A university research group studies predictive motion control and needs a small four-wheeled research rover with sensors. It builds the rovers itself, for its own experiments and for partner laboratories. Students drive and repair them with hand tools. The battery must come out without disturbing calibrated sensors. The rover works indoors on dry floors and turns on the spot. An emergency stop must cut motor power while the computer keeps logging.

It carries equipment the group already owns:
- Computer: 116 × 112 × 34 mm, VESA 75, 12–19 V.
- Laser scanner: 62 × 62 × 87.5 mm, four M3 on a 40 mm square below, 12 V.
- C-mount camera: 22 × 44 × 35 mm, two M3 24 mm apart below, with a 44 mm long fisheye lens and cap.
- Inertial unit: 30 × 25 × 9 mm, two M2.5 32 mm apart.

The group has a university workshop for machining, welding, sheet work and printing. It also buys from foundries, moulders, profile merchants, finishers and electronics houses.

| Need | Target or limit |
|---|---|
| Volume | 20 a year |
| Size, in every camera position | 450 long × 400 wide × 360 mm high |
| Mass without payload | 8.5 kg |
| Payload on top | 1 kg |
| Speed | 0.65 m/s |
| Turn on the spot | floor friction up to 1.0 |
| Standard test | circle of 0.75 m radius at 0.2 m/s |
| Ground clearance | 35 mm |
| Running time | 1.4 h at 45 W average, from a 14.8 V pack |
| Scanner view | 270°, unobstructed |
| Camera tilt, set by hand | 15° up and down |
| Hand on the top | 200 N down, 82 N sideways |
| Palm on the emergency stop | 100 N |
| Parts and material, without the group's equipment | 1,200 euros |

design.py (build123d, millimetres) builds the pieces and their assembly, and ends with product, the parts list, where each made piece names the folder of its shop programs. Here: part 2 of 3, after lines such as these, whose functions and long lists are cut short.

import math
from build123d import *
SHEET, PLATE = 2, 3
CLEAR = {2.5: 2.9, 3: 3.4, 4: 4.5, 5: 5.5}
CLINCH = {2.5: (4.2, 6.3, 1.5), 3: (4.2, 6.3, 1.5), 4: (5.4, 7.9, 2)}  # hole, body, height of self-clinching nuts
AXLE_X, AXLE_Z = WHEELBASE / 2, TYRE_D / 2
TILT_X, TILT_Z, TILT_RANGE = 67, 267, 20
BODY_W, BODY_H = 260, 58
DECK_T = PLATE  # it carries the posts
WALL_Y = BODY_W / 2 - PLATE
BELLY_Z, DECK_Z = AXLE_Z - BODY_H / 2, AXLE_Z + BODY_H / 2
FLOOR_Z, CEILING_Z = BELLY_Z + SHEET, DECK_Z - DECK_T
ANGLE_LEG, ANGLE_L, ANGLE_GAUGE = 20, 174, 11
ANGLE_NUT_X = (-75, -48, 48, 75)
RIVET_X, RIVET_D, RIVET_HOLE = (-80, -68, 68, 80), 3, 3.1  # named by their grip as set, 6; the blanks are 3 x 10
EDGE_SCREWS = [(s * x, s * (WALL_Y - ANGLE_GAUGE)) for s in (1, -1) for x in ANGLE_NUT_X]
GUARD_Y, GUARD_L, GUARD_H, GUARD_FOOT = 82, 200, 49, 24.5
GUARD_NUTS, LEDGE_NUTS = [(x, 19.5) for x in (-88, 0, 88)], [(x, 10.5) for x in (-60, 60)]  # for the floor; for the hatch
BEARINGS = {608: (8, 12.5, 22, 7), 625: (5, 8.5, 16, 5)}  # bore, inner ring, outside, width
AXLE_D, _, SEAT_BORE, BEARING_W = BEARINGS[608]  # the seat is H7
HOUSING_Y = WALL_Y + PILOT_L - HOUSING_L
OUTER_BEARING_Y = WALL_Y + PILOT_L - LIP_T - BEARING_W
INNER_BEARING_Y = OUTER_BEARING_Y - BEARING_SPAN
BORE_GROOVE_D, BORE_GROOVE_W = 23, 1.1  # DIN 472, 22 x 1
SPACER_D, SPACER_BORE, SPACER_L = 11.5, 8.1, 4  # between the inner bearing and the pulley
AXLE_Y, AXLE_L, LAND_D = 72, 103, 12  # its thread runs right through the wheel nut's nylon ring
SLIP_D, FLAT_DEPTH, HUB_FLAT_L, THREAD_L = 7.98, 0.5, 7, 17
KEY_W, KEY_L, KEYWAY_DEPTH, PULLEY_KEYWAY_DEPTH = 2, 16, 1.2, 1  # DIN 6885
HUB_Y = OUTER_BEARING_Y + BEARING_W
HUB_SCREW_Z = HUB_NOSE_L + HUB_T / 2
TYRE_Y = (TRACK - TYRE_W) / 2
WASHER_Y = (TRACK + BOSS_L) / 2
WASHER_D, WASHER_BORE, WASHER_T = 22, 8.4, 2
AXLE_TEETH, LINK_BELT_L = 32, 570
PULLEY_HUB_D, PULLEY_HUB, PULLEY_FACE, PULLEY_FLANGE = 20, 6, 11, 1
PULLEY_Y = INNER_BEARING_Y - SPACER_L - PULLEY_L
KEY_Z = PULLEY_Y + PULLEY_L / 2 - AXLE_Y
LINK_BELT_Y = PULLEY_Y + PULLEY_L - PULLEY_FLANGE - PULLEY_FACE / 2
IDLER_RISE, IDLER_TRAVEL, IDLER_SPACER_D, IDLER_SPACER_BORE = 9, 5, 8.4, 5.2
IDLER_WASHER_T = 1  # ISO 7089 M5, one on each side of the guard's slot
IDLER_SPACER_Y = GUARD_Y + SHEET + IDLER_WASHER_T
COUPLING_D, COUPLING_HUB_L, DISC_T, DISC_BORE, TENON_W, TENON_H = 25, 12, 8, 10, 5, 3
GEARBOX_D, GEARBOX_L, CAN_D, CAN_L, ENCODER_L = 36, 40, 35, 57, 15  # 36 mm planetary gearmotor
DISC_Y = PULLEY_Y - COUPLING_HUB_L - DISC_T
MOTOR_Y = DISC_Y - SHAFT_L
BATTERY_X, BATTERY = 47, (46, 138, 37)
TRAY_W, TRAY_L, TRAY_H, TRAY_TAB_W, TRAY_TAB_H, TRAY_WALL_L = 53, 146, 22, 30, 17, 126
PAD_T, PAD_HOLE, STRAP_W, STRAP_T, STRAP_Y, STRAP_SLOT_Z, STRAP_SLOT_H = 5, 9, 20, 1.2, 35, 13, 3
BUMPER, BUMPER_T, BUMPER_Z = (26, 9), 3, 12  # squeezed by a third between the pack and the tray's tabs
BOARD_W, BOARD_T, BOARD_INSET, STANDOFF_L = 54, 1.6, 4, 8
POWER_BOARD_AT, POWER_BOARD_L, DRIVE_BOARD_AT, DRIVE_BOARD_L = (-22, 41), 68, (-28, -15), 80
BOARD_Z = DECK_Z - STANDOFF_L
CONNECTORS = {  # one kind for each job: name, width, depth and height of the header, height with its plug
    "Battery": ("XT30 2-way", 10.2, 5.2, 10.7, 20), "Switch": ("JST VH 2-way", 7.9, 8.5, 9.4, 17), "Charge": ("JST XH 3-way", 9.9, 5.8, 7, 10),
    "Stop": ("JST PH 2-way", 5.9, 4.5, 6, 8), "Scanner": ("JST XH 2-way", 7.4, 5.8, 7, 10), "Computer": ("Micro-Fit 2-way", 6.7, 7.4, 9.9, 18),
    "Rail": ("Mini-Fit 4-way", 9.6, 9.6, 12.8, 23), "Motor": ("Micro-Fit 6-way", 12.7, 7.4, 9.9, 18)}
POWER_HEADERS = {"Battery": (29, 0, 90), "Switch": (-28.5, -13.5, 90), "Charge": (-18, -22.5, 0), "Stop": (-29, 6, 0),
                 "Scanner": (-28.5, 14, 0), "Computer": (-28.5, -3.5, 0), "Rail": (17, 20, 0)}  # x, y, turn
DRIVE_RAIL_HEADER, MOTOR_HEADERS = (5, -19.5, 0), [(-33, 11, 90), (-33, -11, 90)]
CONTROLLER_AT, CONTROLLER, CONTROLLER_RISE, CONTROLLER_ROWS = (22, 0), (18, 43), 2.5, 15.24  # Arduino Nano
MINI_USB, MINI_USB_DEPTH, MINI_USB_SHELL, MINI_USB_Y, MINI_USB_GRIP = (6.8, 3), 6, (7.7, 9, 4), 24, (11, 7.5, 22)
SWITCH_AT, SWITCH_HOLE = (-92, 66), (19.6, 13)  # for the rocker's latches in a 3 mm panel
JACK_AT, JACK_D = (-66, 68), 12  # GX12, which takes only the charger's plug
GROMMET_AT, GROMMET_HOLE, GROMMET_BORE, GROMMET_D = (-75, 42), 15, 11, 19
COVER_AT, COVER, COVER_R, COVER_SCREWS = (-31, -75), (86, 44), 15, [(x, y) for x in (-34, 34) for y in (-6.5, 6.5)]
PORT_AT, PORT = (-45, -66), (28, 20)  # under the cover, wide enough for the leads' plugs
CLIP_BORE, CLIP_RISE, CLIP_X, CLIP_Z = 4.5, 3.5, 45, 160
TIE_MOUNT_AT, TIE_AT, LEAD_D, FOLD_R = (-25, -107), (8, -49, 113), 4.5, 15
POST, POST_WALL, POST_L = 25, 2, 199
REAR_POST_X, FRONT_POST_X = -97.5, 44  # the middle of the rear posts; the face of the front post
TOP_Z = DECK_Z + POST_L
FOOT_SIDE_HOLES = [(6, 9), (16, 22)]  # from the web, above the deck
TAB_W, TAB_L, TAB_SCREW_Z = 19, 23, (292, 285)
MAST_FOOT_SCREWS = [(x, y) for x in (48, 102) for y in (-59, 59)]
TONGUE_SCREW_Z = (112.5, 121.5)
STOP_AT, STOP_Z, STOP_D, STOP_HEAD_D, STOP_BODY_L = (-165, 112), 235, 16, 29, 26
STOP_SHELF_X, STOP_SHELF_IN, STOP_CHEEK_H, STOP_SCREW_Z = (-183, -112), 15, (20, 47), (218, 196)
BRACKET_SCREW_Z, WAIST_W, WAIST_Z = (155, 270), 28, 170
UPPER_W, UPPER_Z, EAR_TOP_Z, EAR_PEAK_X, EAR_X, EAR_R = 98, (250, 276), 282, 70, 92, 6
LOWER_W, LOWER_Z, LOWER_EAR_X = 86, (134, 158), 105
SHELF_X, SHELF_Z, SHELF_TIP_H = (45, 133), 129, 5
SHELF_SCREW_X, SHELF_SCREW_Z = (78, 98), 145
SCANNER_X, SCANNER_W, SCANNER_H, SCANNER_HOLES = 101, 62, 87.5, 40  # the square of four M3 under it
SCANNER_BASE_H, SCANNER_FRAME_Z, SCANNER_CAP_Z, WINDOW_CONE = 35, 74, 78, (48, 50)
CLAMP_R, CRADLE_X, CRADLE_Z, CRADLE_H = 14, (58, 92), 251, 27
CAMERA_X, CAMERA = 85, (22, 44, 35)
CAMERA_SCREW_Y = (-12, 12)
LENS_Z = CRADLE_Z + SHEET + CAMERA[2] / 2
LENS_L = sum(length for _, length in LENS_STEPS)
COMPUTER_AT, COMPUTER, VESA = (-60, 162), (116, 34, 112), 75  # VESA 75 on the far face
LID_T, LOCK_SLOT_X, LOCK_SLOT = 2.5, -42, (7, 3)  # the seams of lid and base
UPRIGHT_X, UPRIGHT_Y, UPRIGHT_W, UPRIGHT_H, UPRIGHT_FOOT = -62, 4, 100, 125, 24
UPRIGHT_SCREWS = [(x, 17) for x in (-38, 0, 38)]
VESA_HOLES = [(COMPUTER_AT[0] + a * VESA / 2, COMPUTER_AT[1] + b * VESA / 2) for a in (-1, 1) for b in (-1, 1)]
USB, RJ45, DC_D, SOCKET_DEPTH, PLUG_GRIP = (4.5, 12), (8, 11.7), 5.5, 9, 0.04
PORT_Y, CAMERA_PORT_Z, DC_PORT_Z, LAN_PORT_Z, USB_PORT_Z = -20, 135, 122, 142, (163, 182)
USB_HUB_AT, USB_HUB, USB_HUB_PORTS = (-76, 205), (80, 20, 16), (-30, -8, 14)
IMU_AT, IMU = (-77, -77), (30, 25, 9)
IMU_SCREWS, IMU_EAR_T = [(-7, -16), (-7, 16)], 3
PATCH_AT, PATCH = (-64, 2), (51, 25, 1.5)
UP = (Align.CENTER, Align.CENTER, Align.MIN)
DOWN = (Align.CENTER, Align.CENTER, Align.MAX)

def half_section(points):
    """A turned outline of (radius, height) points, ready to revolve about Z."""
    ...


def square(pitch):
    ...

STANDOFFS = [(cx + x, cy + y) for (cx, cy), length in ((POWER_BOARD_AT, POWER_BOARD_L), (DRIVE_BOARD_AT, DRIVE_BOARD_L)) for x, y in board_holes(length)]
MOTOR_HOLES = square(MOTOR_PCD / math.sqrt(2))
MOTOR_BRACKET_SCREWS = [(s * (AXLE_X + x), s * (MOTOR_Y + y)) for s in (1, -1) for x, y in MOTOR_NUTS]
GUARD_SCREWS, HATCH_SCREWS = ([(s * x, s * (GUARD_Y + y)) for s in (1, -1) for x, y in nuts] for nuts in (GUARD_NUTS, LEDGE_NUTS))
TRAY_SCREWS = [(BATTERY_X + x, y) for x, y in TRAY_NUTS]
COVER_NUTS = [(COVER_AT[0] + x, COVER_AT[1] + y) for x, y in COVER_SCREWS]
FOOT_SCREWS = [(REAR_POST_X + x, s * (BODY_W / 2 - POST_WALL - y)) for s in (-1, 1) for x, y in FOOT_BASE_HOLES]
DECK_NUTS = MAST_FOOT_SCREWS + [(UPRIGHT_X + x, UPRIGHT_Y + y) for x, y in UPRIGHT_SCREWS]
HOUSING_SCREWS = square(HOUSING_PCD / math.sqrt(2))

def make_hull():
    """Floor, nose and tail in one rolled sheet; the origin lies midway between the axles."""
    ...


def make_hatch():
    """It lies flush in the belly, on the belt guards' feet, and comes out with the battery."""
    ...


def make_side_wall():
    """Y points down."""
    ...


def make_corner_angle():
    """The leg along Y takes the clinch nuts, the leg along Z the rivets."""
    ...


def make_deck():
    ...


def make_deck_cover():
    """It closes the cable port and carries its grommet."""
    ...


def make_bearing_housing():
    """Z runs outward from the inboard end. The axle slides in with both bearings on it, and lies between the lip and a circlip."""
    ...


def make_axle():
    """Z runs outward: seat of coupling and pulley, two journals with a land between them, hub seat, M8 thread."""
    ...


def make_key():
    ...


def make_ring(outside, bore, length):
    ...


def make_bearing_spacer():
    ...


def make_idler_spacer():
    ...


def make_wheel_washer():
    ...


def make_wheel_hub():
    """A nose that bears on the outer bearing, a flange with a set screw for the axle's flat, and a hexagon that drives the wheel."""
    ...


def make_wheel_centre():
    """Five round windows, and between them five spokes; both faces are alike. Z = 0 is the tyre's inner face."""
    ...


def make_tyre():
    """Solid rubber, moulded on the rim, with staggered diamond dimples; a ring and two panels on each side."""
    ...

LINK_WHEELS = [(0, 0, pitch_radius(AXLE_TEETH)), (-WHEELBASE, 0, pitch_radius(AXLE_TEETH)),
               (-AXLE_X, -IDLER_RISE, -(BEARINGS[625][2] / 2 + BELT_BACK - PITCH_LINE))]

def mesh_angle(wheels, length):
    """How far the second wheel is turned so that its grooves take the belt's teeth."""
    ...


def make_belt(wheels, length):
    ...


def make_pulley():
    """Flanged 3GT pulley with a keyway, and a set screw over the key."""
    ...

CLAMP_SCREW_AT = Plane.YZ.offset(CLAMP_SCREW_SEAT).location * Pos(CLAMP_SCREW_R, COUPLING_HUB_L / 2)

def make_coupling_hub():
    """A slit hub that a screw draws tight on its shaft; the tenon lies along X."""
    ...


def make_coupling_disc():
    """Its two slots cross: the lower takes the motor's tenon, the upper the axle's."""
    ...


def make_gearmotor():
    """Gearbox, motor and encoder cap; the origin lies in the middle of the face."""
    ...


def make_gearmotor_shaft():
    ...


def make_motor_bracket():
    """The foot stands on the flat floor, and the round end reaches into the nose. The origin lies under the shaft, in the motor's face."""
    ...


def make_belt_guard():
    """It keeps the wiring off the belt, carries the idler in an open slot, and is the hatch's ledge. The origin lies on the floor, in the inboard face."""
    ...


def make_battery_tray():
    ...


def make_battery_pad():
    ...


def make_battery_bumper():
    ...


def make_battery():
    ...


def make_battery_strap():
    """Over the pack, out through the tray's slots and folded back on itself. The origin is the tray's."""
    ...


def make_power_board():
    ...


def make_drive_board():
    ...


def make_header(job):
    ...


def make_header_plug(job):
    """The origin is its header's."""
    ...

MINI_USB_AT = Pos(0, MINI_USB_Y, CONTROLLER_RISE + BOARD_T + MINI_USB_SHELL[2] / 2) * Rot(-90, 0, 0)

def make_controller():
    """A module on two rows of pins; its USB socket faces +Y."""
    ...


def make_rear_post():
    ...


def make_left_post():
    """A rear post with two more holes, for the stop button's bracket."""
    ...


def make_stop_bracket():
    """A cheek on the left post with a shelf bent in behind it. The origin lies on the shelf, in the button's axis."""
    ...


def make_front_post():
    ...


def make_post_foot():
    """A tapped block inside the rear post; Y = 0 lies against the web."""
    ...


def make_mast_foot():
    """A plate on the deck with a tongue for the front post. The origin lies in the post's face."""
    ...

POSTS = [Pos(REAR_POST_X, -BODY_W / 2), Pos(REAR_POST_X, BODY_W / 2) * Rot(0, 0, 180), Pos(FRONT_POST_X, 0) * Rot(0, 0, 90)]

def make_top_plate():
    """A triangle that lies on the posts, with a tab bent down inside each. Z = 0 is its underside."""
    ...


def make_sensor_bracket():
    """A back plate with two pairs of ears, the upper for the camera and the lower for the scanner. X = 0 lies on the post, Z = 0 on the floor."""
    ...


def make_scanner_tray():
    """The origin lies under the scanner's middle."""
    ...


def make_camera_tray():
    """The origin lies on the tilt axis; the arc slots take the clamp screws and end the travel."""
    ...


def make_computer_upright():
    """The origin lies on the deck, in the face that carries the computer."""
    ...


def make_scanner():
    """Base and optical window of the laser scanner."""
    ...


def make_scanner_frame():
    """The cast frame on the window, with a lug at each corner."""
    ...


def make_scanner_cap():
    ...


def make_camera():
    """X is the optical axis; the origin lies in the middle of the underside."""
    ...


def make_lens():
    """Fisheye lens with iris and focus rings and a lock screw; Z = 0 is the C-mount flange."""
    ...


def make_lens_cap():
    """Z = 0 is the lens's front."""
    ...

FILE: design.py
def make_computer():
    """Mini computer on edge, its lid toward -Y; the origin lies in the middle of its VESA face."""
    length, depth, height = COMPUTER
    y = PORT_Y - UPRIGHT_Y
    with BuildPart() as computer:
        Box(*COMPUTER, align=(Align.CENTER, Align.MAX, Align.CENTER))
        fillet(computer.edges().filter_by(Axis.Y), 3)
        chamfer(computer.edges().group_by(Axis.Y)[0], 1)
        with BuildSketch(Plane.XZ.offset(LID_T), Plane.XZ.offset(depth - LID_T)):
            Rectangle(length + 1, height + 1)
            RectangleRounded(length - 1, height - 1, 2.5, mode=Mode.SUBTRACT)
        extrude(amount=0.3, both=True, mode=Mode.SUBTRACT)
        with Locations((LOCK_SLOT_X, -depth / 3, height / 2)):
            Box(*LOCK_SLOT, 4, mode=Mode.SUBTRACT)
        with Locations(Plane.XZ.offset(depth) * Pos(length / 2 - 17, height / 2 - 15)):
            Cylinder(5.5, 1, align=DOWN, mode=Mode.SUBTRACT)
            Cylinder(4.5, 1, align=DOWN)
        with Locations((4, -9, height / 2), (4, -9, -height / 2)):
            with GridLocations(4, 0, 18, 1):
                Box(2, 8, 4, mode=Mode.SUBTRACT)
        with Locations(Plane.XZ):
            with Locations(*square(VESA)):
                Cylinder(4 / 2, 7, align=UP, mode=Mode.SUBTRACT)
        with Locations(Plane.YZ.offset(-length / 2) * Pos(y, -COMPUTER_AT[1])):
            with Locations((0, DC_PORT_Z)):
                Cylinder(DC_D / 2, SOCKET_DEPTH, align=UP, mode=Mode.SUBTRACT)
            with Locations((0, LAN_PORT_Z)):
                Box(*RJ45, SOCKET_DEPTH, align=UP, mode=Mode.SUBTRACT)
            with Locations(*[(0, z) for z in USB_PORT_Z]):
                Box(*USB, SOCKET_DEPTH, align=UP, mode=Mode.SUBTRACT)
        with Locations(Plane.YZ.offset(length / 2) * Pos(y, -COMPUTER_AT[1])):
            with Locations((0, CAMERA_PORT_Z), (0, CAMERA_PORT_Z - 19)):
                Box(*USB, SOCKET_DEPTH, align=DOWN, mode=Mode.SUBTRACT)
    return computer.part


def make_usb_hub():
    with BuildPart() as hub:
        Box(*USB_HUB, align=UP)
        fillet(hub.edges().filter_by(Axis.Z), 2)
        with Locations(*[(x, 0, USB_HUB[2]) for x in USB_HUB_PORTS]):
            Box(*USB[::-1], SOCKET_DEPTH, align=DOWN, mode=Mode.SUBTRACT)
    return hub.part


def make_plug(tongue, body, depth=SOCKET_DEPTH):
    """The tongue points to -Z; the grip stands on Z = 0."""
    with BuildPart() as plug:
        Box(*body, align=UP)
        fillet(plug.edges().filter_by(Axis.Z) + plug.edges().group_by(Axis.Z)[-1], 1.5)
        Box(*(size + PLUG_GRIP for size in tongue), depth, align=DOWN)
    return plug.part


def make_dc_plug():
    with BuildPart() as plug:
        Cone(5, 4, 20, align=UP)
        Cylinder((DC_D + PLUG_GRIP) / 2, SOCKET_DEPTH, align=DOWN)
    return plug.part


def make_imu():
    length, width, height = IMU
    with BuildPart() as imu:
        Box(*IMU, align=UP)
        chamfer(imu.edges().filter_by(Axis.Z), 2)
        chamfer(imu.edges().group_by(Axis.Z)[-1], 0.8)
        with BuildSketch():
            with Locations((IMU_SCREWS[0][0], 0)):
                SlotCenterToCenter(2 * IMU_SCREWS[1][1], 8, rotation=90)
        extrude(amount=IMU_EAR_T)
        with Locations(*IMU_SCREWS):
            Hole(CLEAR[2.5] / 2)
        with Locations(Plane.YZ.offset(-length / 2) * Pos(0, height / 2)):
            Box(*USB[::-1], SOCKET_DEPTH, align=UP, mode=Mode.SUBTRACT)
    return imu.part


def make_patch():
    with BuildPart() as patch:
        Box(*PATCH, align=UP)
    return patch.part


def make_tie_mount():
    with BuildPart() as mount:
        Box(19, 19, 1.5, align=UP)
        Box(9, 9, 4.5, align=UP)
        fillet(mount.edges().filter_by(Axis.Z), 1.5)
        with Locations((0, 0, 1.5)):
            Box(4, 19, 1.8, align=UP, mode=Mode.SUBTRACT)
    return mount.part


def make_cable_tie():
    """Round a bundle of three by three leads that runs along X."""
    size = 3 * LEAD_D + 0.6
    with BuildPart() as tie:
        with BuildSketch(Plane.YZ):
            RectangleRounded(size + 2, size + 2, 3)
            with Locations((-size / 2 - 2, 0)):
                Rectangle(4, 5)
            RectangleRounded(size, size, 2, mode=Mode.SUBTRACT)
        extrude(amount=1.8, both=True)
    return tie.part


def make_lead_clip():
    """The lead runs along X."""
    with BuildPart() as clip:
        Box(12, 12, 1, align=UP)
        with BuildSketch(Plane.YZ):
            with Locations((0, CLIP_RISE)):
                Circle(CLIP_BORE / 2 + 1)
                Circle(CLIP_BORE / 2, mode=Mode.SUBTRACT)
                Rectangle(2, CLIP_BORE, align=(Align.CENTER, Align.MIN), mode=Mode.SUBTRACT)
        extrude(amount=4, both=True)
    return clip.part


def make_grommet(panel):
    """Pushed in from above, over its tapered barb."""
    bore, neck, lip = GROMMET_BORE / 2, GROMMET_HOLE / 2, GROMMET_D / 2
    with BuildPart() as grommet:
        revolve(half_section([(bore, -3), (neck - 0.5, -3), (neck + 0.7, -0.5), (neck + 0.7, 0), (neck, 0), (neck, panel), (lip, panel), (lip, panel + 1),
                              (lip - 1, panel + 2), (bore, panel + 2)]), Axis.Z)
    return grommet.part


def make_rocker_switch():
    with BuildPart() as switch:
        Box(21, 15, 2, align=UP)
        Box(19, 12.7, 11, align=DOWN)
        Box(7.8, 4.8, 17.1, align=DOWN)
        with BuildSketch(Plane.XZ):
            Polygon((-8.3, 2), (8.3, 2), (8.3, 5.1), (-8.3, 3), align=None)
        extrude(amount=5, both=True)
    return switch.part


def make_stop_button():
    """Latching mushroom button for a 16 mm hole."""
    neck, head = STOP_D / 2, STOP_HEAD_D / 2
    with BuildPart() as button:
        revolve(half_section([(0, -STOP_BODY_L), (6, -STOP_BODY_L), (6, -20), (7.5, -20), (7.5, -10), (neck, -10), (neck, 0), (10, 0), (10, 3), (6, 3), (6, 9),
                              (head, 11), (head, 16), (head - 3, 19), (0, 20)]), Axis.Z)
    return button.part


def make_charge_socket():
    """Round panel socket with a key in its mouth."""
    with BuildPart() as socket:
        revolve(half_section([(0, -14), (4, -14), (4, -8), (JACK_D / 2, -8), (JACK_D / 2, 0), (7.5, 0), (7.5, 2), (JACK_D / 2, 2), (JACK_D / 2, 7), (4.5, 7), (4.5, -2), (0, -2)]), Axis.Z)
        with Locations((4.5, 0, -2)):
            Cylinder(1, 8, align=UP)
    return socket.part


# ---------------------------------------------------------------- standard parts

BUTTON_HEADS = {2.5: (4.7, 1.4, 1.5), 3: (5.7, 1.65, 2), 4: (7.6, 2.2, 2.5)}  # ISO 7380: diameter, height, key
CAP_HEADS = {3: (5.5, 2.5), 5: (8.5, 4)}  # ISO 4762: diameter, key


def make_button_screw(d, length):
    head, height, key = BUTTON_HEADS[d]
    with BuildPart() as screw:
        with BuildSketch(Plane.XZ):
            with BuildLine():
                Polyline((0.42 * d, height), (0, height), (0, -length), (0.38 * d, -length), (d / 2, 0.12 * d - length), (d / 2, 0), (head / 2, 0), (head / 2, 0.15 * height))
                RadiusArc((head / 2, 0.15 * height), (0.42 * d, height), -0.55 * head)
            make_face()
        revolve(axis=Axis.Z)
        with BuildSketch(Plane.XY.offset(height)):
            RegularPolygon(key / 2, 6, major_radius=False)
        extrude(amount=-0.6 * height, mode=Mode.SUBTRACT)
    return screw.part


def make_cap_screw(d, length):
    head, key = CAP_HEADS[d]
    with BuildPart() as screw:
        Cylinder(head / 2, d, align=UP)
        Cylinder(d / 2, length, align=DOWN)
        with BuildSketch(Plane.XY.offset(d)):
            RegularPolygon(key / 2, 6, major_radius=False)
        extrude(amount=-0.55 * d, mode=Mode.SUBTRACT)
    return screw.part


def make_set_screw(d, length):
    with BuildPart() as screw:
        Cylinder(d / 2, length, align=DOWN)
        chamfer(screw.edges().sort_by(Axis.Z)[0], 0.12 * d)
        with BuildSketch():
            RegularPolygon(d / 4, 6, major_radius=False)
        extrude(amount=-0.39 * length, mode=Mode.SUBTRACT)
    return screw.part


def make_nut(d, across, height, collar=0):
    """A hexagon nut; with a collar, a nylon-insert one."""
    with BuildPart() as nut:
        with BuildSketch():
            RegularPolygon(across / 2, 6, major_radius=False)
        extrude(amount=height)
        flat, corner, c = across / 2 - 0.05, 0.6 * across, 0.065 * across
        revolve(half_section([(0, 0), (flat, 0), (corner, c), (corner, height - c), (flat, height), (0, height)]), Axis.Z, mode=Mode.INTERSECT)
        if collar:
            with Locations((0, 0, height)):
                Cone(0.47 * across, 0.4 * across, collar, align=UP)
        Hole(d / 2)
    return nut.part


def make_clinch_nut(d):
    shank, body, height = CLINCH[d]
    with BuildPart() as nut:
        Cylinder(body / 2, height, align=UP)
        Cylinder(shank / 2, 0.9, align=DOWN)
        Hole(d / 2)
    return nut.part


def make_rivet():
    with BuildPart() as rivet:
        Cylinder(RIVET_D / 2, 2 * PLATE, align=DOWN)
        with BuildSketch(Plane.XZ):
            with BuildLine():
                Polyline((0, 1.8), (0, 0), (2.6, 0))
                TangentArc((0, 1.8), (2.6, 0), tangent=(1, 0))
            make_face()
        revolve(axis=Axis.Z)
        mirror(about=Plane.XY.offset(-PLATE))
    return rivet.part


def make_inner_ring(size):
    bore, ring, _, width = BEARINGS[size]
    return make_ring(ring, bore, width)


def make_outer_ring(size):
    _, ring, outside, width = BEARINGS[size]
    with BuildPart() as outer:
        Cylinder(outside / 2, width, align=UP)
        chamfer(outer.edges().filter_by(GeomType.CIRCLE), 0.3)
        Hole(ring / 2 + 0.25)
    return outer.part


def make_circlip(outside, bore, thickness):
    with BuildPart() as clip:
        with BuildSketch():
            Circle(outside / 2)
            Circle(bore / 2, mode=Mode.SUBTRACT)
            Rectangle(outside, bore / 5, align=(Align.MIN, Align.CENTER), mode=Mode.SUBTRACT)
        extrude(amount=-thickness)
    return clip.part


# ---------------------------------------------------------------- places

SIDES = [Location(), Rot(0, 0, 180)]  # left, right
OUTWARD, INWARD, FORWARD, REARWARD, UNDER = Rot(-90, 0, 0), Rot(90, 0, 0), Rot(0, 90, 0), Rot(0, -90, 0), Rot(180, 0, 0)
TURNED_AXLES = [side * Pos(x, 0, AXLE_Z) * OUTWARD * Rot(0, 0, turn) for side in SIDES for x, turn in ((AXLE_X, 0), (-AXLE_X, mesh_angle(LINK_WHEELS, LINK_BELT_L)))]
STATIONS = [side * Pos(x, 0, AXLE_Z) * OUTWARD for side in SIDES for x in (AXLE_X, -AXLE_X)]  # front left, rear left, rear right, front right
WHEEL_CLOCKS = [4 * 60, 0, 2 * 60, 0]  # on the hub's hexagon
DRIVEN = STATIONS[::2]
COUPLING_HUBS = [axle * place for axle in DRIVEN for place in (Pos(0, 0, PULLEY_Y) * UNDER, Pos(0, 0, DISC_Y - COUPLING_HUB_L) * Rot(0, 0, -90))]  # on the axle, on the motor
IDLERS = [side * Pos(0, 0, AXLE_Z + IDLER_RISE) * OUTWARD for side in SIDES]
ANGLES = [side * place for side in SIDES for place in (Pos(0, WALL_Y, FLOOR_Z) * Rot(0, 0, 180), Pos(0, WALL_Y, CEILING_Z) * UNDER)]
ON_POSTS = [Pos(0, 0, DECK_Z) * post for post in POSTS]
EARS = [(1, OUTWARD), (-1, INWARD)]
COMPUTER_REAR, COMPUTER_FRONT = COMPUTER_AT[0] - COMPUTER[0] / 2, COMPUTER_AT[0] + COMPUTER[0] / 2
USB_HUB_Y, USB_HUB_TOP = UPRIGHT_Y + PLATE + USB_HUB[1] / 2, USB_HUB_AT[1] + USB_HUB[2]
LENS_AT = Plane.YZ.offset(CAMERA_X + CAMERA[0] / 2).location * Pos(0, LENS_Z)
FACING_REAR, FACING_FRONT = Plane(origin=(0, 0, 0), x_dir=(0, -1, 0), z_dir=(-1, 0, 0)).location, Plane.YZ.location
POWER_BOARD, DRIVE_BOARD = (Pos(*middle, BOARD_Z) * UNDER for middle in (POWER_BOARD_AT, DRIVE_BOARD_AT))
CONTROLLER_PLACE = DRIVE_BOARD * Pos(*CONTROLLER_AT, BOARD_T)


def on_board(board, x, y, turn):
    return board * Pos(x, y, BOARD_T) * Rot(0, 0, turn)


HEADERS = {job: [on_board(POWER_BOARD, *spot)] for job, spot in POWER_HEADERS.items()}
HEADERS["Rail"].append(on_board(DRIVE_BOARD, *DRIVE_RAIL_HEADER))
HEADERS["Motor"] = [on_board(DRIVE_BOARD, *spot) for spot in MOTOR_HEADERS]


def at(z):
    return Pos(0, 0, z)


def set_screw_at(z, flat, length):
    return Pos(flat + length, 0, z) * FORWARD


def copies(name, *numbers):
    return [f"{name}-{n}" for n in numbers]


def run(name, count, start=1):
    return copies(name, *range(start, start + count))


def put(names, way=None, travel=20, **more):
    step = {"put": [names] if isinstance(names, str) else names, **more}
    return {**step, "from": list(way), "travel": travel} if way else step


def lead(d, finish, points, bodies=(), shift=(0, 0, 0)):
    """A cable through these points, some of which come with their direction; the first ones ride on the bodies named, the rest on the frame."""
    spots = [Vector(p["at"] if isinstance(p, dict) else p) + Vector(shift) for p in points]
    steps = [(b - a).normalized() for a, b in zip(spots, spots[1:])]
    ways = [p["way"] if isinstance(p, dict) else (a + b).normalized() for p, a, b in zip(points, steps[:1] + steps, steps + steps[-1:])]
    on = [*bodies, *["frame"] * len(spots)]
    return {"d": d, "finish": finish, "through": [[body, list(p), list(way)] for body, p, way in zip(on, spots, ways)]}


def bends(d, *corners):
    """Straight runs between these corners, joined by bends of three diameters' radius."""
    corners = [Vector(c) for c in corners]
    ways = [(b - a).normalized() for a, b in zip(corners, corners[1:])]
    points = [{"at": corners[0], "way": ways[0]}]
    for corner, before, after in zip(corners[1:], ways, ways[1:]):
        reach = 3 * d * math.tan(math.radians(before.get_angle(after)) / 2)
        points += [{"at": corner - before * reach, "way": before}, {"at": corner + after * reach, "way": after}]
    return points + [{"at": corners[-1], "way": ways[-1]}]


def thread(d, pitch, start, end, male=False):
    return {"male": male, "d": d, "pitch": pitch, "from": list(start), "to": list(end)}


def made(folder, material, finish):
    return {"folder": folder, "material": material, "finish": finish}


def unit(name, finish, grams, **more):
    return {"bought": name, "finish": finish, "grams": grams, **more}


ABOVE, BELOW, AHEAD, BEHIND, LEFT, RIGHT = (0, 0, 1), (0, 0, -1), (1, 0, 0), (-1, 0, 0), (0, 1, 0), (0, -1, 0)
WHEELS = ["front left wheel", "rear left wheel", "rear right wheel", "front right wheel"]
POWER_BOARD_PARTS = [f"{job} header-1" for job in POWER_HEADERS]
DRIVE_BOARD_PARTS = ["Rail header-2", *run("Motor header", 2), "Controller-1"]


def guard_steps(k):
    return [{"group": f"guard {k}", "steps": [put(f"Belt guard-{k}"), put(run("Guard nut", 5, 5 * k - 4), ABOVE, 6)]},
            put(f"@guard {k}", ABOVE, 60), put(run("Guard screw", 3, 3 * k - 2), BELOW)]


def side_steps(k):
    """Builds side k (1 left, 2 right) on its wall and slides it into the hull."""
    out, inward = (LEFT, RIGHT) if k == 1 else (RIGHT, LEFT)
    axles, steps = (2 * k - 1, 2 * k), []
    for i in axles:
        steps.append({"group": f"axle {i}", "steps": [
            put(f"Axle-{i}"), *[put([f"Bearing outer ring-{n}", f"Bearing inner ring-{n}"], way, 45) for n, way in ((2 * i - 1, out), (2 * i, inward))]]})
        steps.append({"group": f"axle unit {i}", "steps": [
            put(f"Bearing housing-{i}"), put(f"@axle {i}", inward, 75), put(f"Bore circlip-{i}", inward, 40),
            put(f"Bearing spacer-{i}", inward, 40), put(f"Key-{i}", radial(TURNED_AXLES[i - 1]), 6)]})
    for j, way in zip(axles, (ABOVE, BELOW)):
        steps.append({"group": f"angle {j}", "steps": [put(f"Corner angle-{j}"), put(run("Angle nut", 4, 4 * j - 3), way)]})
    inner = [put(f"Side wall-{k}"), *[put(f"@angle {j}", inward, 30) for j in axles], put(run("Rivet", 8, 8 * k - 7), out)]
    for i in axles:
        inner += [put(f"@axle unit {i}", inward, 60), put(run("Housing screw", 4, 4 * i - 3), out)]
    inner += [{"group": f"link {k}", "steps": [put(copies("Axle pulley", *axles)), put(f"Link belt-{k}", in_place="wound")]}, put(f"@link {k}", inward, 35),
              *[put(f"Pulley set screw-{i}", radial(TURNED_AXLES[i - 1]), 10) for i in axles], *coupling_steps(2 * k - 1, inward)]
    return steps + [{"group": f"side {k}", "steps": inner}, put(f"@side {k}", out, 90), put(run("Floor screw", 4, 4 * k - 3), BELOW)]


def coupling_steps(n, way):
    return [put(f"Coupling hub-{n}", way), put(f"Coupling screw-{n}", radial(COUPLING_HUBS[n - 1]))]


def drive_steps(k):
    """The motor slides along the floor into the nose, and the disc's slot over the axle's tenon."""
    out, inward, rearward = (LEFT, RIGHT, -1) if k == 1 else (RIGHT, LEFT, 1)
    return [
        {"group": f"motor {k}", "steps": [
            put(f"Motor bracket-{k}"), put(run("Motor bracket nut", 2, 2 * k - 1), ABOVE, 6),
            put([f"Gearmotor-{k}", f"Gearmotor shaft-{k}"], inward, 30), put(run("Motor screw", 4, 4 * k - 3), out),
            *coupling_steps(2 * k, out), put(f"Coupling disc-{k}", out)]},
        put(f"@motor {k}", path=[[30 * rearward, 0, 0], [0, 0, 70]]), put(run("Motor bracket screw", 2, 2 * k - 1), BELOW)]


def idler_steps(k):
    """The idler drops into the guard's slot, a washer on each side, and is pressed on the belt; then its screw is tightened to 3 N m."""
    out = LEFT if k == 1 else RIGHT
    return [
        {"group": f"idler {k}", "steps": [
            put(f"Idler screw-{k}"), *[put(f"Idler washer-{n}", out, 30) for n in (2 * k - 1, 2 * k)], put(f"Idler spacer-{k}", out, 30),
            *[put([f"Idler inner ring-{n}", f"Idler outer ring-{n}"], out) for n in (2 * k - 1, 2 * k)], put(f"Idler nut-{k}", out)]},
        put(f"@idler {k}", ABOVE, 35)]


def wheel_steps(i):
    """The lock nut clamps the plastic boss, and is tightened to 5 N m."""
    out = LEFT if i < 3 else RIGHT
    return [
        put(f"Wheel hub-{i}", out, 45), put(f"Hub set screw-{i}", radial(TURNED_AXLES[i - 1]), 10),
        put([f"Wheel centre-{i}", f"Tyre-{i}"], out, 35), put(f"Wheel washer-{i}", out), put(f"Wheel nut-{i}", out)]


def radial(place):
    return tuple(Plane(place).x_dir)


def plug_end(job, n=1):
    """Where a lead leaves its plug on one of the boards, pointing down."""
    return (HEADERS[job][n - 1] * at(CONNECTORS[job][-1])).position


def dip(start, end, low):
    """The corners of a lead that hangs between two places."""
    start, end = Vector(start), Vector(end)
    return [start, (start.X, start.Y, low), (end.X, end.Y, low), end]


def wires(d, apart, corners, colours=("red", "black")):
    """Wires side by side."""
    return [lead(d, f"{colour} plastic", bends(d, *corners), shift=Vector(apart) * (k - (len(colours) - 1) / 2)) for k, colour in enumerate(colours)]


def strand(across, layer):
    """One length of the scanner's folded leads, from the front of the bundle through the tie to its rear."""
    x, y, z = TIE_AT
    return [(x + dx, y + dy + across * LEAD_D * spread, z + (layer - 1) * LEAD_D + lift * layer)
            for dx, dy, spread, lift in ((42, 5, 1.1, 0), (12, 0.5, 1, 0), (-4, 0, 1, 0), (-40, -8, 2.3, 3), (-76, -14, 3.3, 4))]


def fold(middle, angles, rise=0):
    """A turn of the bundle, over these angles round its middle."""
    return [Vector(middle) + Vector(FOLD_R, 0, rise * k / len(angles)).rotate(Axis.Z, a) for k, a in enumerate(angles, 1)]


def rear_fold(layer):
    return fold(Vector(strand(0, layer)[-1]) - Vector(0, 1.5), (110, 147, 185, 223, 260))


def front_fold(x, layer, rise=0):
    return fold((x, -30, strand(0, layer)[0][2]), (120, 75, 30, -15, -60), rise)


def scanner_exit(y):
    return [(SCANNER_X - SCANNER_W / 2, y, 157), (61, y, 151), (57, y, 141), (57, y, 132)]


def rear_port(z):
    """The last bend of a lead that ends in a plug behind the computer."""
    return [(COMPUTER_REAR - dx, PORT_Y - dy, z) for dx, dy in ((44, 30), (44, 12), (33, 1.5), (20, 0))]


ENCODER_X, ENCODER_Y = AXLE_X - CAN_D / 2 + 0.5, GEARBOX_L + CAN_L + ENCODER_L / 2 - MOTOR_Y
POST_LEAD_X, MINI_USB_END = REAR_POST_X - POST / 2 - CLIP_RISE, (CONTROLLER_PLACE * MINI_USB_AT * at(MINI_USB_GRIP[2])).position

CABLES = [
    # battery, 1.5 mm2, with a loop that lets the hatch come down to unplug it; motor rail, stop loop and pack voltage, 1 mm2
    *wires(2.6, (2.4, 2.4, 2.4), [(BATTERY_X - BATTERY[0] / 2, 59, 78), (14, 59, 78), (14, 59, 53), (-24, 59, 53), *dip((-24, POWER_BOARD_AT[1]), plug_end("Battery"), 53)[1:]]),
    *wires(2.2, (1.7, -1.9, 0), dip(plug_end("Rail"), plug_end("Rail", 2), 61), ("red", "black", "yellow", "white")),
    # main switch and charge socket; like all that ends on the deck, they are plugged in before it goes on
    *wires(1.8, (0.6, 2.1, 0), dip((*SWITCH_AT, 85), plug_end("Switch"), 64), ("red", "red")),
    *wires(1.8, (0.4, 2.2, 0), dip((*JACK_AT, 88), plug_end("Charge"), 72)),
    # stop button: down the back of the left post
    lead(4, "black rubber", bends(4, *dip(plug_end("Stop"), (-76, 39.5, 140), 70), (POST_LEAD_X, 85, 140), (POST_LEAD_X, STOP_AT[1], 140),
                                  *dip((POST_LEAD_X, STOP_AT[1]), (*STOP_AT, STOP_Z - STOP_BODY_L), 185)[1:])),
    # each motor with its encoder: six cores, plugged in through the hatch
    lead(4.5, "grey plastic", bends(4.5, (ENCODER_X, -ENCODER_Y, AXLE_Z), (93, -ENCODER_Y, AXLE_Z), (78, CLIP_RISE - GUARD_Y, AXLE_Z), (14, CLIP_RISE - GUARD_Y, AXLE_Z),
                                    *dip((-15, -40), plug_end("Motor"), 60)[1:])),
    lead(4.5, "grey plastic", bends(4.5, (-ENCODER_X, ENCODER_Y, AXLE_Z), (-86, ENCODER_Y, AXLE_Z), *dip((-86, 20), plug_end("Motor", 2), 60)[1:])),
    # computer supply
    lead(3.5, "black rubber", [*bends(3.5, *dip(plug_end("Computer"), (-74, 44.5, 106), 62)), (-78, 45, 119), (-92, 44, 128), (-120, 35, 128),
                               (-145, 20, 124), (-160, -5, DC_PORT_Z), (-149, PORT_Y + 1, DC_PORT_Z), (COMPUTER_REAR - 20, PORT_Y, DC_PORT_Z)]),
    # the scanner's supply and its Ethernet lead, folded along the deck
    lead(LEAD_D, "black rubber", [*scanner_exit(8), (64, 7, 118), (95, -1, 110), (114, -15, 108.5), (116, -38, 108.5), (96, -51, 108.5), *strand(-1, 0)[:-1], *rear_fold(0)[::-1],
                                  *strand(1, 0)[-2::-1], *front_fold(95, 0, LEAD_D), (80, -49, 113), *strand(-1, 1)[:-1], *rear_fold(1)[::-1], *strand(1, 1)[-2::-1],
                                  *front_fold(80, 1), *strand(0, 1)[:3], (-16, -53, 115.5), (-30, -58, 117.5), (-40, -62, 113),
                                  *bends(LEAD_D, *dip((-43.5, -63.8, 103), plug_end("Scanner"), 54))]),
    lead(LEAD_D, "black rubber", [*scanner_exit(-8), (53, -15, 121), (36, -37, 117.5), *strand(1, 2)[1:-1], *rear_fold(2), *strand(-1, 2)[-2::-1], (80, -49, 117.5),
                                  *front_fold(92, 2)[::-1], *strand(0, 2)[:3], (-20, -49, 126), (-33, -50, 165), (-57, -56, 201), (-84, -67, 214), (-101, -77, 200),
                                  (-104, -81, 175), (-112, -78, 152), (-138, -70, 142), *rear_port(LAN_PORT_Z)]),
    # USB: the controller module's own socket, with the slack up the post; the inertial unit; the hub; the camera
    lead(3.5, "#23388c plastic", [*bends(3.5, MINI_USB_END, MINI_USB_END - Vector(0, 13), (-47.5, -68, 84), (-47.5, -67.5, 105)), (-50, -66, 116), (-57, -67, 128), (-74, -85, 148),
                                  (-85, -96, 180), (-85, -96, 274), (-87, -99, 285), (-93, -106, 289), (-99, -113, 285), (-101, -116, 274), (-101, -116, 200),
                                  (-110, -96, 170), (-138, -70, 163), *rear_port(USB_PORT_Z[0])]),
    lead(3.5, "black rubber", [(IMU_AT[0] - IMU[0] / 2 - 16, IMU_AT[1], 307.5), (-117, -78, 305), (-125, -83, 293), (-120, -96, 265), (-120, -105, 240), (-138, -110, 229),
                               (-157, -110, 221), (-158, -110, 201), (-138, -108, 192), (-112, -94, 200), (-96, -90, 235), (-94, -85, 270), (-98, -63, 272), (-118, -28, 240),
                               (-129, 4, 232), (-122, 24, 229), (-104, 28, 228), (-84, USB_HUB_Y + 2, 228), (USB_HUB_AT[0] + USB_HUB_PORTS[2] - 10, USB_HUB_Y, 228)]),
    lead(3.5, "black rubber", [(USB_HUB_AT[0] - USB_HUB[0] / 2, USB_HUB_Y, 213), (-130, USB_HUB_Y, 212), (-154, 6, 198), (-159, -8, 186), (-146, PORT_Y, USB_PORT_Z[1]),
                               (COMPUTER_REAR - 20, PORT_Y, USB_PORT_Z[1])]),
    lead(4, "black rubber", [(67, USB[1], LENS_Z + 10), (61, 16, 291), (46, 21, 293), (20, 23, 272), (-6, 12, 245), (-4, -4, 230), (6, -16, 205), (6, PORT_Y, 170),
                             (5, PORT_Y, CAMERA_PORT_Z + 10)], ["camera"]),
]


if __name__ == "__main__":
    m3x6, m3x8, m4x8, m4x10, m4x12 = (make_button_screw(*size) for size in ((3, 6), (3, 8), (4, 8), (4, 10), (4, 12)))
    m25x8, set_m4, clamp_screw, idler_screw = make_button_screw(2.5, 8), make_set_screw(4, 5), make_cap_screw(3, 10), make_cap_screw(5, 25)
    clinch_m25, clinch_m3, clinch_m4, rivet = make_clinch_nut(2.5), make_clinch_nut(3), make_clinch_nut(4), make_rivet()
    lock_m4, nut_m5, lock_m8 = make_nut(4, 7, 3.2, 1.8), make_nut(5, 8, 4.7), make_nut(8, 13, 6.8, 2.4)
    washer_m4, washer_m5, standoff = make_ring(9, 4.3, 0.8), make_ring(10, 5.3, IDLER_WASHER_T), make_ring(CLINCH[3][0], 3, STANDOFF_L)
    inner_608, outer_608, inner_625, outer_625 = make_inner_ring(608), make_outer_ring(608), make_inner_ring(625), make_outer_ring(625)
    bore_clip, key = make_circlip(BORE_GROOVE_D, 18.5, 1), make_key()
    wall, angle, housing, axle, spacer = make_side_wall(), make_corner_angle(), make_bearing_housing(), make_axle(), make_bearing_spacer()
    hub, centre, tyre, wheel_washer = make_wheel_hub(), make_wheel_centre(), make_tyre(), make_wheel_washer()
    pulley, link_belt, coupling_hub, coupling_disc = make_pulley(), make_belt(LINK_WHEELS, LINK_BELT_L), make_coupling_hub(), make_coupling_disc()
    gearmotor, motor_shaft, motor_bracket = make_gearmotor(), make_gearmotor_shaft(), make_motor_bracket()
    guard, idler_spacer, strap, clip = make_belt_guard(), make_idler_spacer(), make_battery_strap(), make_lead_clip()
    post_foot, bumper = make_post_foot(), make_battery_bumper()
    header, plug = {job: make_header(job) for job in CONNECTORS}, {job: make_header_plug(job) for job in CONNECTORS}
    usb_plug, angled_plug = make_plug(USB, (8, 16, 20)), make_plug(USB, (9, 20, 13))
    tray_at, flat, keyway, idler_w = Pos(BATTERY_X, 0, FLOOR_Z), AXLE_D / 2 - FLAT_DEPTH, AXLE_D / 2 - KEYWAY_DEPTH, BEARINGS[625][3]
    wheel_seats = [turned * at(TYRE_Y) * Rot(0, 0, clock) for turned, clock in zip(TURNED_AXLES, WHEEL_CLOCKS)]
    tilt_screws = [(Pos(x, s * UPPER_W / 2, TILT_Z) * way) for s, way in EARS for x in (TILT_X, TILT_X + CLAMP_R)]
    shelf_screws = [(Pos(x, s * (LOWER_W / 2 + SHEET), SHELF_SCREW_Z) * way) for s, way in EARS for x in SHELF_SCREW_X]
    tab_screws = [post * Pos(0, 0, z) * INWARD for post in POSTS for z in TAB_SCREW_Z]
    scanner_at, imu_at = Pos(SCANNER_X, 0, SHELF_Z + SHEET), Pos(*IMU_AT, TOP_Z + SHEET)

    assembly = Compound(children=[
        at(AXLE_Z) * make_hull(),  # Hull-1
        *[side * Pos(0, WALL_Y, AXLE_Z) * OUTWARD * wall for side in SIDES],  # Side wall
        *[place * angle for place in ANGLES],  # Corner angle
        *[place * Pos(x, ANGLE_GAUGE, PLATE) * clinch_m3 for place in ANGLES for x in ANGLE_NUT_X],  # Angle nut
        *[place * Pos(x, -PLATE, ANGLE_GAUGE) * INWARD * rivet for place in ANGLES for x in RIVET_X],  # Rivet
        *[Pos(x, y, BELLY_Z) * UNDER * m3x8 for x, y in EDGE_SCREWS],  # Floor screw
        at(CEILING_Z) * make_deck(),  # Deck-1
        *[Pos(x, y, DECK_Z) * m3x8 for x, y in EDGE_SCREWS],  # Deck screw
        *[Pos(x, y, CEILING_Z) * UNDER * clinch_m4 for x, y in DECK_NUTS],  # Deck nut
        Pos(*COVER_AT, DECK_Z) * make_deck_cover(),  # Deck cover-1
        *[Pos(x, y, DECK_Z + SHEET) * m3x8 for x, y in COVER_NUTS],  # Cover screw
        *[Pos(x, y, CEILING_Z) * UNDER * clinch_m3 for x, y in COVER_NUTS],  # Cover nut

        *[station * at(HOUSING_Y) * housing for station in STATIONS],  # Bearing housing
        *[station * Pos(x, y, BODY_W / 2) * m4x10 for station in STATIONS for x, y in HOUSING_SCREWS],  # Housing screw
        *[station * at(y) * outer_608 for station in STATIONS for y in (OUTER_BEARING_Y, INNER_BEARING_Y)],  # Bearing outer ring
        *[station * at(y) * inner_608 for station in STATIONS for y in (OUTER_BEARING_Y, INNER_BEARING_Y)],  # Bearing inner ring
        *[station * at(INNER_BEARING_Y - SPACER_L) * spacer for station in STATIONS],  # Bearing spacer
        *[station * at(INNER_BEARING_Y) * bore_clip for station in STATIONS],  # Bore circlip

        *[turned * at(AXLE_Y) * axle for turned in TURNED_AXLES],  # Axle
        *[turned * at(HUB_Y) * hub for turned in TURNED_AXLES],  # Wheel hub
        *[turned * set_screw_at(HUB_Y + HUB_SCREW_Z, flat, 5) * set_m4 for turned in TURNED_AXLES],  # Hub set screw
        *[seat * centre for seat in wheel_seats],  # Wheel centre
        *[seat * tyre for seat in wheel_seats],  # Tyre
        *[turned * at(WASHER_Y) * wheel_washer for turned in TURNED_AXLES],  # Wheel washer
        *[turned * at(WASHER_Y + WASHER_T) * lock_m8 for turned in TURNED_AXLES],  # Wheel nut

        *[turned * Pos(keyway, 0, AXLE_Y + KEY_Z) * key for turned in TURNED_AXLES],  # Key
        *[turned * at(PULLEY_Y) * pulley for turned in TURNED_AXLES],  # Axle pulley
        *[turned * set_screw_at(PULLEY_Y + PULLEY_HUB / 2, keyway + KEY_W, 5) * set_m4 for turned in TURNED_AXLES],  # Pulley set screw
        *[station * at(LINK_BELT_Y) * link_belt for station in DRIVEN],  # Link belt
        *[place * coupling_hub for place in COUPLING_HUBS],  # Coupling hub
        *[place * CLAMP_SCREW_AT * clamp_screw for place in COUPLING_HUBS],  # Coupling screw
        *[station * at(DISC_Y) * coupling_disc for station in DRIVEN],  # Coupling disc
        *[station * at(MOTOR_Y) * gearmotor for station in DRIVEN],  # Gearmotor
        *[station * at(MOTOR_Y) * Rot(0, 0, -90) * motor_shaft for station in DRIVEN],  # Gearmotor shaft
        *[side * Pos(AXLE_X, MOTOR_Y, FLOOR_Z) * motor_bracket for side in SIDES],  # Motor bracket
        *[station * Pos(x, y, MOTOR_Y + PLATE) * m3x8 for station in DRIVEN for x, y in MOTOR_HOLES],  # Motor screw
        *[Pos(x, y, FLOOR_Z + PLATE) * clinch_m4 for x, y in MOTOR_BRACKET_SCREWS],  # Motor bracket nut
        *[Pos(x, y, BELLY_Z) * UNDER * m4x8 for x, y in MOTOR_BRACKET_SCREWS],  # Motor bracket screw
        *[side * Pos(0, GUARD_Y, FLOOR_Z) * guard for side in SIDES],  # Belt guard
        *[side * Pos(x, GUARD_Y + y, FLOOR_Z + SHEET) * clinch_m3 for side in SIDES for x, y in GUARD_NUTS + LEDGE_NUTS],  # Guard nut
        *[Pos(x, y, BELLY_Z) * UNDER * m3x6 for x, y in GUARD_SCREWS],  # Guard screw
        *[idler * at(GUARD_Y - IDLER_WASHER_T) * UNDER * idler_screw for idler in IDLERS],  # Idler screw
        *[idler * at(y) * washer_m5 for idler in IDLERS for y in (GUARD_Y - IDLER_WASHER_T, GUARD_Y + SHEET)],  # Idler washer
        *[idler * at(IDLER_SPACER_Y) * idler_spacer for idler in IDLERS],  # Idler spacer
        *[idler * at(y) * inner_625 for idler in IDLERS for y in (LINK_BELT_Y - idler_w, LINK_BELT_Y)],  # Idler inner ring
        *[idler * at(y) * outer_625 for idler in IDLERS for y in (LINK_BELT_Y - idler_w, LINK_BELT_Y)],  # Idler outer ring
        *[idler * at(LINK_BELT_Y + idler_w) * nut_m5 for idler in IDLERS],  # Idler nut

        at(BELLY_Z) * make_hatch(),  # Hatch-1
        *[Pos(x, y, BELLY_Z) * UNDER * m3x6 for x, y in HATCH_SCREWS],  # Hatch screw
        tray_at * make_battery_tray(),  # Battery tray-1
        *[Pos(x, y, BELLY_Z) * UNDER * m3x6 for x, y in TRAY_SCREWS],  # Tray screw
        *[Pos(x, y, FLOOR_Z + SHEET) * clinch_m3 for x, y in TRAY_SCREWS],  # Tray nut
        tray_at * at(SHEET) * make_battery_pad(),  # Battery pad-1
        *[tray_at * side * Pos(0, TRAY_L / 2 - SHEET, BUMPER_Z) * INWARD * bumper for side in SIDES],  # Battery bumper
        tray_at * at(SHEET + PAD_T) * make_battery(),  # Battery-1
        *[tray_at * Pos(0, y) * strap for y in (-STRAP_Y, STRAP_Y)],  # Battery strap

        *[Pos(x, y, DECK_Z) * UNDER * standoff for x, y in STANDOFFS],  # Standoff
        POWER_BOARD * make_power_board(),  # Power board-1
        DRIVE_BOARD * make_drive_board(),  # Drive board-1
        *[Pos(x, y, BOARD_Z - BOARD_T) * UNDER * m3x6 for x, y in STANDOFFS],  # Board screw
        CONTROLLER_PLACE * make_controller(),  # Controller-1
        CONTROLLER_PLACE * MINI_USB_AT * make_plug(MINI_USB, MINI_USB_GRIP, MINI_USB_DEPTH),  # Controller plug-1
        *[place * header["Battery"] for place in HEADERS["Battery"]],  # Battery header
        *[place * plug["Battery"] for place in HEADERS["Battery"]],  # Battery plug
        *[place * header["Switch"] for place in HEADERS["Switch"]],  # Switch header
        *[place * plug["Switch"] for place in HEADERS["Switch"]],  # Switch plug
        *[place * header["Charge"] for place in HEADERS["Charge"]],  # Charge header
        *[place * plug["Charge"] for place in HEADERS["Charge"]],  # Charge plug
        *[place * header["Stop"] for place in HEADERS["Stop"]],  # Stop header
        *[place * plug["Stop"] for place in HEADERS["Stop"]],  # Stop plug
        *[place * header["Scanner"] for place in HEADERS["Scanner"]],  # Scanner header
        *[place * plug["Scanner"] for place in HEADERS["Scanner"]],  # Scanner plug
        *[place * header["Computer"] for place in HEADERS["Computer"]],  # Computer header
        *[place * plug["Computer"] for place in HEADERS["Computer"]],  # Computer plug
        *[place * header["Rail"] for place in HEADERS["Rail"]],  # Rail header
        *[place * plug["Rail"] for place in HEADERS["Rail"]],  # Rail plug
        *[place * header["Motor"] for place in HEADERS["Motor"]],  # Motor header
        *[place * plug["Motor"] for place in HEADERS["Motor"]],  # Motor plug
        Pos(*SWITCH_AT, DECK_Z) * make_rocker_switch(),  # Main switch-1
        Pos(*JACK_AT, DECK_Z) * make_charge_socket(),  # Charge socket-1
        Pos(*JACK_AT, CEILING_Z) * UNDER * make_nut(JACK_D, 15, 3),  # Charge socket nut-1
        Pos(*GROMMET_AT, CEILING_Z) * make_grommet(DECK_T),  # Grommet-1
        Pos(*PORT_AT, DECK_Z) * make_grommet(SHEET),  # Cover grommet-1
        Pos(CLIP_X, -GUARD_Y, AXLE_Z) * OUTWARD * clip,  # Lead clip-1
        Pos(REAR_POST_X - POST / 2, STOP_AT[1], CLIP_Z) * REARWARD * clip,  # Lead clip-2
        Pos(*TIE_MOUNT_AT, DECK_Z) * make_tie_mount(),  # Tie mount-1
        Pos(*TIE_AT) * make_cable_tie(),  # Cable tie-1

        ON_POSTS[0] * make_rear_post(),  # Rear post-1
        ON_POSTS[1] * make_left_post(),  # Left post-1
        Pos(*STOP_AT, STOP_Z) * make_stop_bracket(),  # Stop bracket-1
        *[Pos(REAR_POST_X, BODY_W / 2 + PLATE, z) * OUTWARD * m4x8 for z in STOP_SCREW_Z],  # Stop bracket screw
        *[Pos(REAR_POST_X, BODY_W / 2 - POST_WALL, z) * INWARD * clinch_m4 for z in STOP_SCREW_Z],  # Stop bracket nut
        Pos(*STOP_AT, STOP_Z) * make_stop_button(),  # Stop button-1
        Pos(*STOP_AT, STOP_Z - PLATE) * UNDER * make_nut(STOP_D, 19, 4),  # Stop button nut-1
        *[post * Pos(0, POST_WALL) * post_foot for post in ON_POSTS[:2]],  # Post foot
        *[Pos(x, y, CEILING_Z) * UNDER * m4x10 for x, y in FOOT_SCREWS],  # Foot screw
        *[post * Pos(s * POST / 2, POST_WALL + y, z) * way * m4x10 for post in ON_POSTS[:2] for s, way in ((1, FORWARD), (-1, REARWARD)) for y, z in FOOT_SIDE_HOLES],  # Post screw
        ON_POSTS[2] * make_front_post(),  # Front post-1
        *[Pos(FRONT_POST_X - POST_WALL, 0, z) * REARWARD * clinch_m4 for z in TONGUE_SCREW_Z + BRACKET_SCREW_Z],  # Post nut
        *[Pos(FRONT_POST_X + SHEET, 0, z) * FORWARD * m4x8 for z in TONGUE_SCREW_Z + BRACKET_SCREW_Z],  # Mast screw
        Pos(FRONT_POST_X, 0, DECK_Z) * make_mast_foot(),  # Mast foot-1
        *[Pos(x, y, DECK_Z + SHEET) * m4x8 for x, y in MAST_FOOT_SCREWS],  # Mast foot screw
        at(TOP_Z) * make_top_plate(),  # Top plate-1
        *[place * m3x6 for place in tab_screws],  # Top plate screw
        *[place * at(-POST_WALL - SHEET) * UNDER * clinch_m3 for place in tab_screws],  # Top plate nut
        imu_at * make_imu(),  # Inertial unit-1
        *[imu_at * Pos(x, y, IMU_EAR_T) * m25x8 for x, y in IMU_SCREWS],  # Inertial unit screw
        *[imu_at * Pos(x, y, -SHEET) * UNDER * clinch_m25 for x, y in IMU_SCREWS],  # Inertial unit nut
        imu_at * Pos(-IMU[0] / 2, 0, IMU[2] / 2) * FACING_REAR * make_plug(USB[::-1], (16, 7, 16)),  # Inertial unit plug-1
        Pos(*PATCH_AT, TOP_Z + SHEET) * make_patch(),  # Hook-and-loop patch-1

        Pos(FRONT_POST_X, 0) * make_sensor_bracket(),  # Sensor bracket-1
        Pos(SCANNER_X, 0, SHELF_Z) * make_scanner_tray(),  # Scanner tray-1
        *[place * m4x8 for place in shelf_screws],  # Scanner tray screw
        *[place * at(-2 * SHEET) * UNDER * clinch_m4 for place in shelf_screws],  # Scanner tray nut
        scanner_at * make_scanner(),  # Scanner-1
        scanner_at * at(SCANNER_FRAME_Z) * make_scanner_frame(),  # Scanner frame-1
        scanner_at * at(SCANNER_CAP_Z) * make_scanner_cap(),  # Scanner cap-1
        *[scanner_at * Pos(x, y, -SHEET) * UNDER * m3x6 for x, y in square(SCANNER_HOLES)],  # Scanner screw
        Pos(TILT_X, 0, TILT_Z) * make_camera_tray(),  # Camera tray-1
        *[place * m4x12 for place in tilt_screws],  # Tilt screw
        *[place * at(-2 * SHEET) * UNDER * washer_m4 for place in tilt_screws],  # Tilt washer
        *[place * at(-2 * SHEET - 0.8) * UNDER * lock_m4 for place in tilt_screws],  # Tilt nut
        Pos(CAMERA_X, 0, CRADLE_Z + SHEET) * make_camera(),  # Camera-1
        *[Pos(CAMERA_X, y, CRADLE_Z) * UNDER * m3x6 for y in CAMERA_SCREW_Y],  # Camera screw
        LENS_AT * make_lens(),  # Lens-1
        LENS_AT * at(LENS_L) * make_lens_cap(),  # Lens cap-1

        Pos(UPRIGHT_X, UPRIGHT_Y, DECK_Z) * make_computer_upright(),  # Computer upright-1
        *[Pos(UPRIGHT_X + x, UPRIGHT_Y + y, DECK_Z + PLATE) * m4x8 for x, y in UPRIGHT_SCREWS],  # Upright screw
        Pos(COMPUTER_AT[0], UPRIGHT_Y, COMPUTER_AT[1]) * make_computer(),  # Computer-1
        *[Pos(x, UPRIGHT_Y + PLATE, z) * OUTWARD * m4x8 for x, z in VESA_HOLES],  # Computer screw
        Pos(USB_HUB_AT[0], USB_HUB_Y, USB_HUB_AT[1]) * make_usb_hub(),  # USB hub-1
        Pos(USB_HUB_AT[0] + USB_HUB_PORTS[0], USB_HUB_Y, USB_HUB_TOP) * make_plug(USB[::-1], (15, 7, 16)),  # Wireless stick-1
        Pos(USB_HUB_AT[0] + USB_HUB_PORTS[2], USB_HUB_Y, USB_HUB_TOP) * Rot(0, 0, 90) * angled_plug,  # Angled USB plug-1
        Pos(COMPUTER_FRONT, PORT_Y, CAMERA_PORT_Z) * FACING_FRONT * angled_plug,  # Angled USB plug-2
        Pos(CAMERA_X - CAMERA[0] / 2, USB[1], LENS_Z) * FACING_REAR * angled_plug,  # Angled USB plug-3
        *[Pos(COMPUTER_REAR, PORT_Y, z) * FACING_REAR * usb_plug for z in USB_PORT_Z],  # USB plug
        Pos(COMPUTER_REAR, PORT_Y, LAN_PORT_Z) * FACING_REAR * make_plug(RJ45, (11, 14, 20)),  # Network plug-1
        Pos(COMPUTER_REAR, PORT_Y, DC_PORT_Z) * FACING_REAR * make_dc_plug(),  # Power plug-1
    ])

    SHEET_ALLOY, BAR_ALLOY, PROFILE_ALLOY = "aluminium 5052-H32", "aluminium 6061-T6", "aluminium 6063-T6"
    GEARMOTOR = "planetary DC gear motor 36 mm 12 V 71:1, 85 rpm 2.2 N m 3.2 A, with quadrature encoder"
    WHEEL = "robot wheel 146 x 23, solid rubber tyre moulded on a glass-filled nylon centre, 14 mm hexagon bore"
    SCANNER = "laser scanner 270 deg 30 m, 12 V 0.7 A, Ethernet (Hokuyo UTM-30LX-EW)"
    STOP = "emergency stop button 16 mm, latching, 1 NC 3 A, with nut"
    STANDARD = {
        "ISO7380 M2.5x8": ["Inertial unit screw"],
        "ISO7380 M3x6": ["Guard screw", "Hatch screw", "Tray screw", "Board screw", "Top plate screw", "Scanner screw", "Camera screw"],
        "ISO7380 M3x8": ["Floor screw", "Deck screw", "Motor screw"],
        "ISO7380 M4x8": ["Motor bracket screw", "Stop bracket screw", "Mast screw", "Mast foot screw", "Scanner tray screw", "Upright screw", "Computer screw"],
        "ISO7380 M4x10": ["Housing screw", "Foot screw", "Post screw"],
        "ISO7380 M4x12": ["Tilt screw"], "ISO4762 M3x10": ["Coupling screw"], "ISO4762 M5x25": ["Idler screw"],
        "ISO4026 M4x5": ["Hub set screw", "Pulley set screw"],
        "CLINCH M2.5": ["Inertial unit nut"], "CLINCH M3": ["Angle nut", "Guard nut", "Tray nut", "Cover nut", "Top plate nut"],
        "CLINCH M4": ["Deck nut", "Motor bracket nut", "Stop bracket nut", "Post nut", "Scanner tray nut"], "STANDOFF M3x8": ["Standoff"],
        "ISO10511 M4": ["Tilt nut"], "ISO4032 M5": ["Idler nut"], "ISO7040 M8": ["Wheel nut"],
        "ISO7089 M4": ["Tilt washer"], "ISO7089 M5": ["Idler washer"], "RIVET 3x6": ["Rivet"],
        "BEARING 608": ["Bearing outer ring", "Bearing inner ring"], "BEARING 625": ["Idler outer ring", "Idler inner ring"],
        "SWITCH rocker": ["Main switch"]}

    product = {
        "name": "Four-wheel skid-steer research rover",
        "yearly": 20,
        "pieces": {
            "Hull": made("hull", SHEET_ALLOY, "aluminium"),
            "Side wall": made("side_wall", BAR_ALLOY, "aluminium"),
            "Corner angle": made("corner_angle", PROFILE_ALLOY, "aluminium"),
            "Deck": made("deck", BAR_ALLOY, "aluminium"),
            "Deck cover": made("deck_cover", SHEET_ALLOY, "aluminium"),
            "Hatch": made("hatch", SHEET_ALLOY, "aluminium"),
            "Bearing housing": made("bearing_housing", BAR_ALLOY, "aluminium"),
            "Bearing spacer": made("bearing_spacer", BAR_ALLOY, "aluminium"),
            "Axle": made("axle", "stainless steel 303", "stainless steel"),
            "Wheel hub": made("wheel_hub", BAR_ALLOY, "aluminium"),
            "Wheel washer": made("wheel_washer", "stainless steel 303", "stainless steel"),
            "Motor bracket": made("motor_bracket", SHEET_ALLOY, "aluminium"),
            "Belt guard": made("belt_guard", SHEET_ALLOY, "aluminium"),
            "Idler spacer": made("idler_spacer", BAR_ALLOY, "aluminium"),
            "Battery tray": made("battery_tray", SHEET_ALLOY, "aluminium"),
            "Battery pad": made("battery_pad", "foam", "black foam"),
            "Battery bumper": made("battery_bumper", "foam", "black foam"),
            "Power board": made("power_board", "FR4", "green plastic"),
            "Drive board": made("drive_board", "FR4", "green plastic"),
            "Rear post": made("rear_post", PROFILE_ALLOY, "aluminium"),
            "Left post": made("left_post", PROFILE_ALLOY, "aluminium"),
            "Stop bracket": made("stop_bracket", SHEET_ALLOY, "aluminium"),
            "Front post": made("front_post", PROFILE_ALLOY, "aluminium"),
            "Post foot": made("post_foot", BAR_ALLOY, "aluminium"),
            "Mast foot": made("mast_foot", SHEET_ALLOY, "aluminium"),
            "Top plate": made("top_plate", SHEET_ALLOY, "aluminium"),
            "Sensor bracket": made("sensor_bracket", SHEET_ALLOY, "aluminium"),
            "Scanner tray": made("scanner_tray", SHEET_ALLOY, "aluminium"),
            "Camera tray": made("camera_tray", SHEET_ALLOY, "aluminium"),
            "Computer upright": made("computer_upright", SHEET_ALLOY, "black anodised"),
            **{name: {"bought": standard, **({"finish": "stainless steel"} if standard.startswith("ISO7380") else {})} for standard, names in STANDARD.items() for name in names},
            "Cover screw": {"bought": "ISO7380 M3x8", "finish": "blackened steel"},
            "Wheel centre": unit(WHEEL, "black plastic", 60, material="PA6-GF30"),
            "Tyre": unit(WHEEL, "#44423e rubber", 260, material="rubber NR"),
            "Bore circlip": unit("circlip DIN 472 22 x 1", "blackened steel", 1, material="spring steel", flexible=True),
            "Key": unit("parallel key DIN 6885 A 2 x 2 x 16", "steel", 0.5, material="steel C45"),
            "Axle pulley": unit("timing pulley 3GT, 32 teeth, 9 mm belt, bore 8 with keyway", "aluminium", 25, material=BAR_ALLOY,
                                threads=[thread(4, 0.7, (PULLEY_HUB_D / 2, 0, PULLEY_HUB / 2), (AXLE_D / 2, 0, PULLEY_HUB / 2))]),
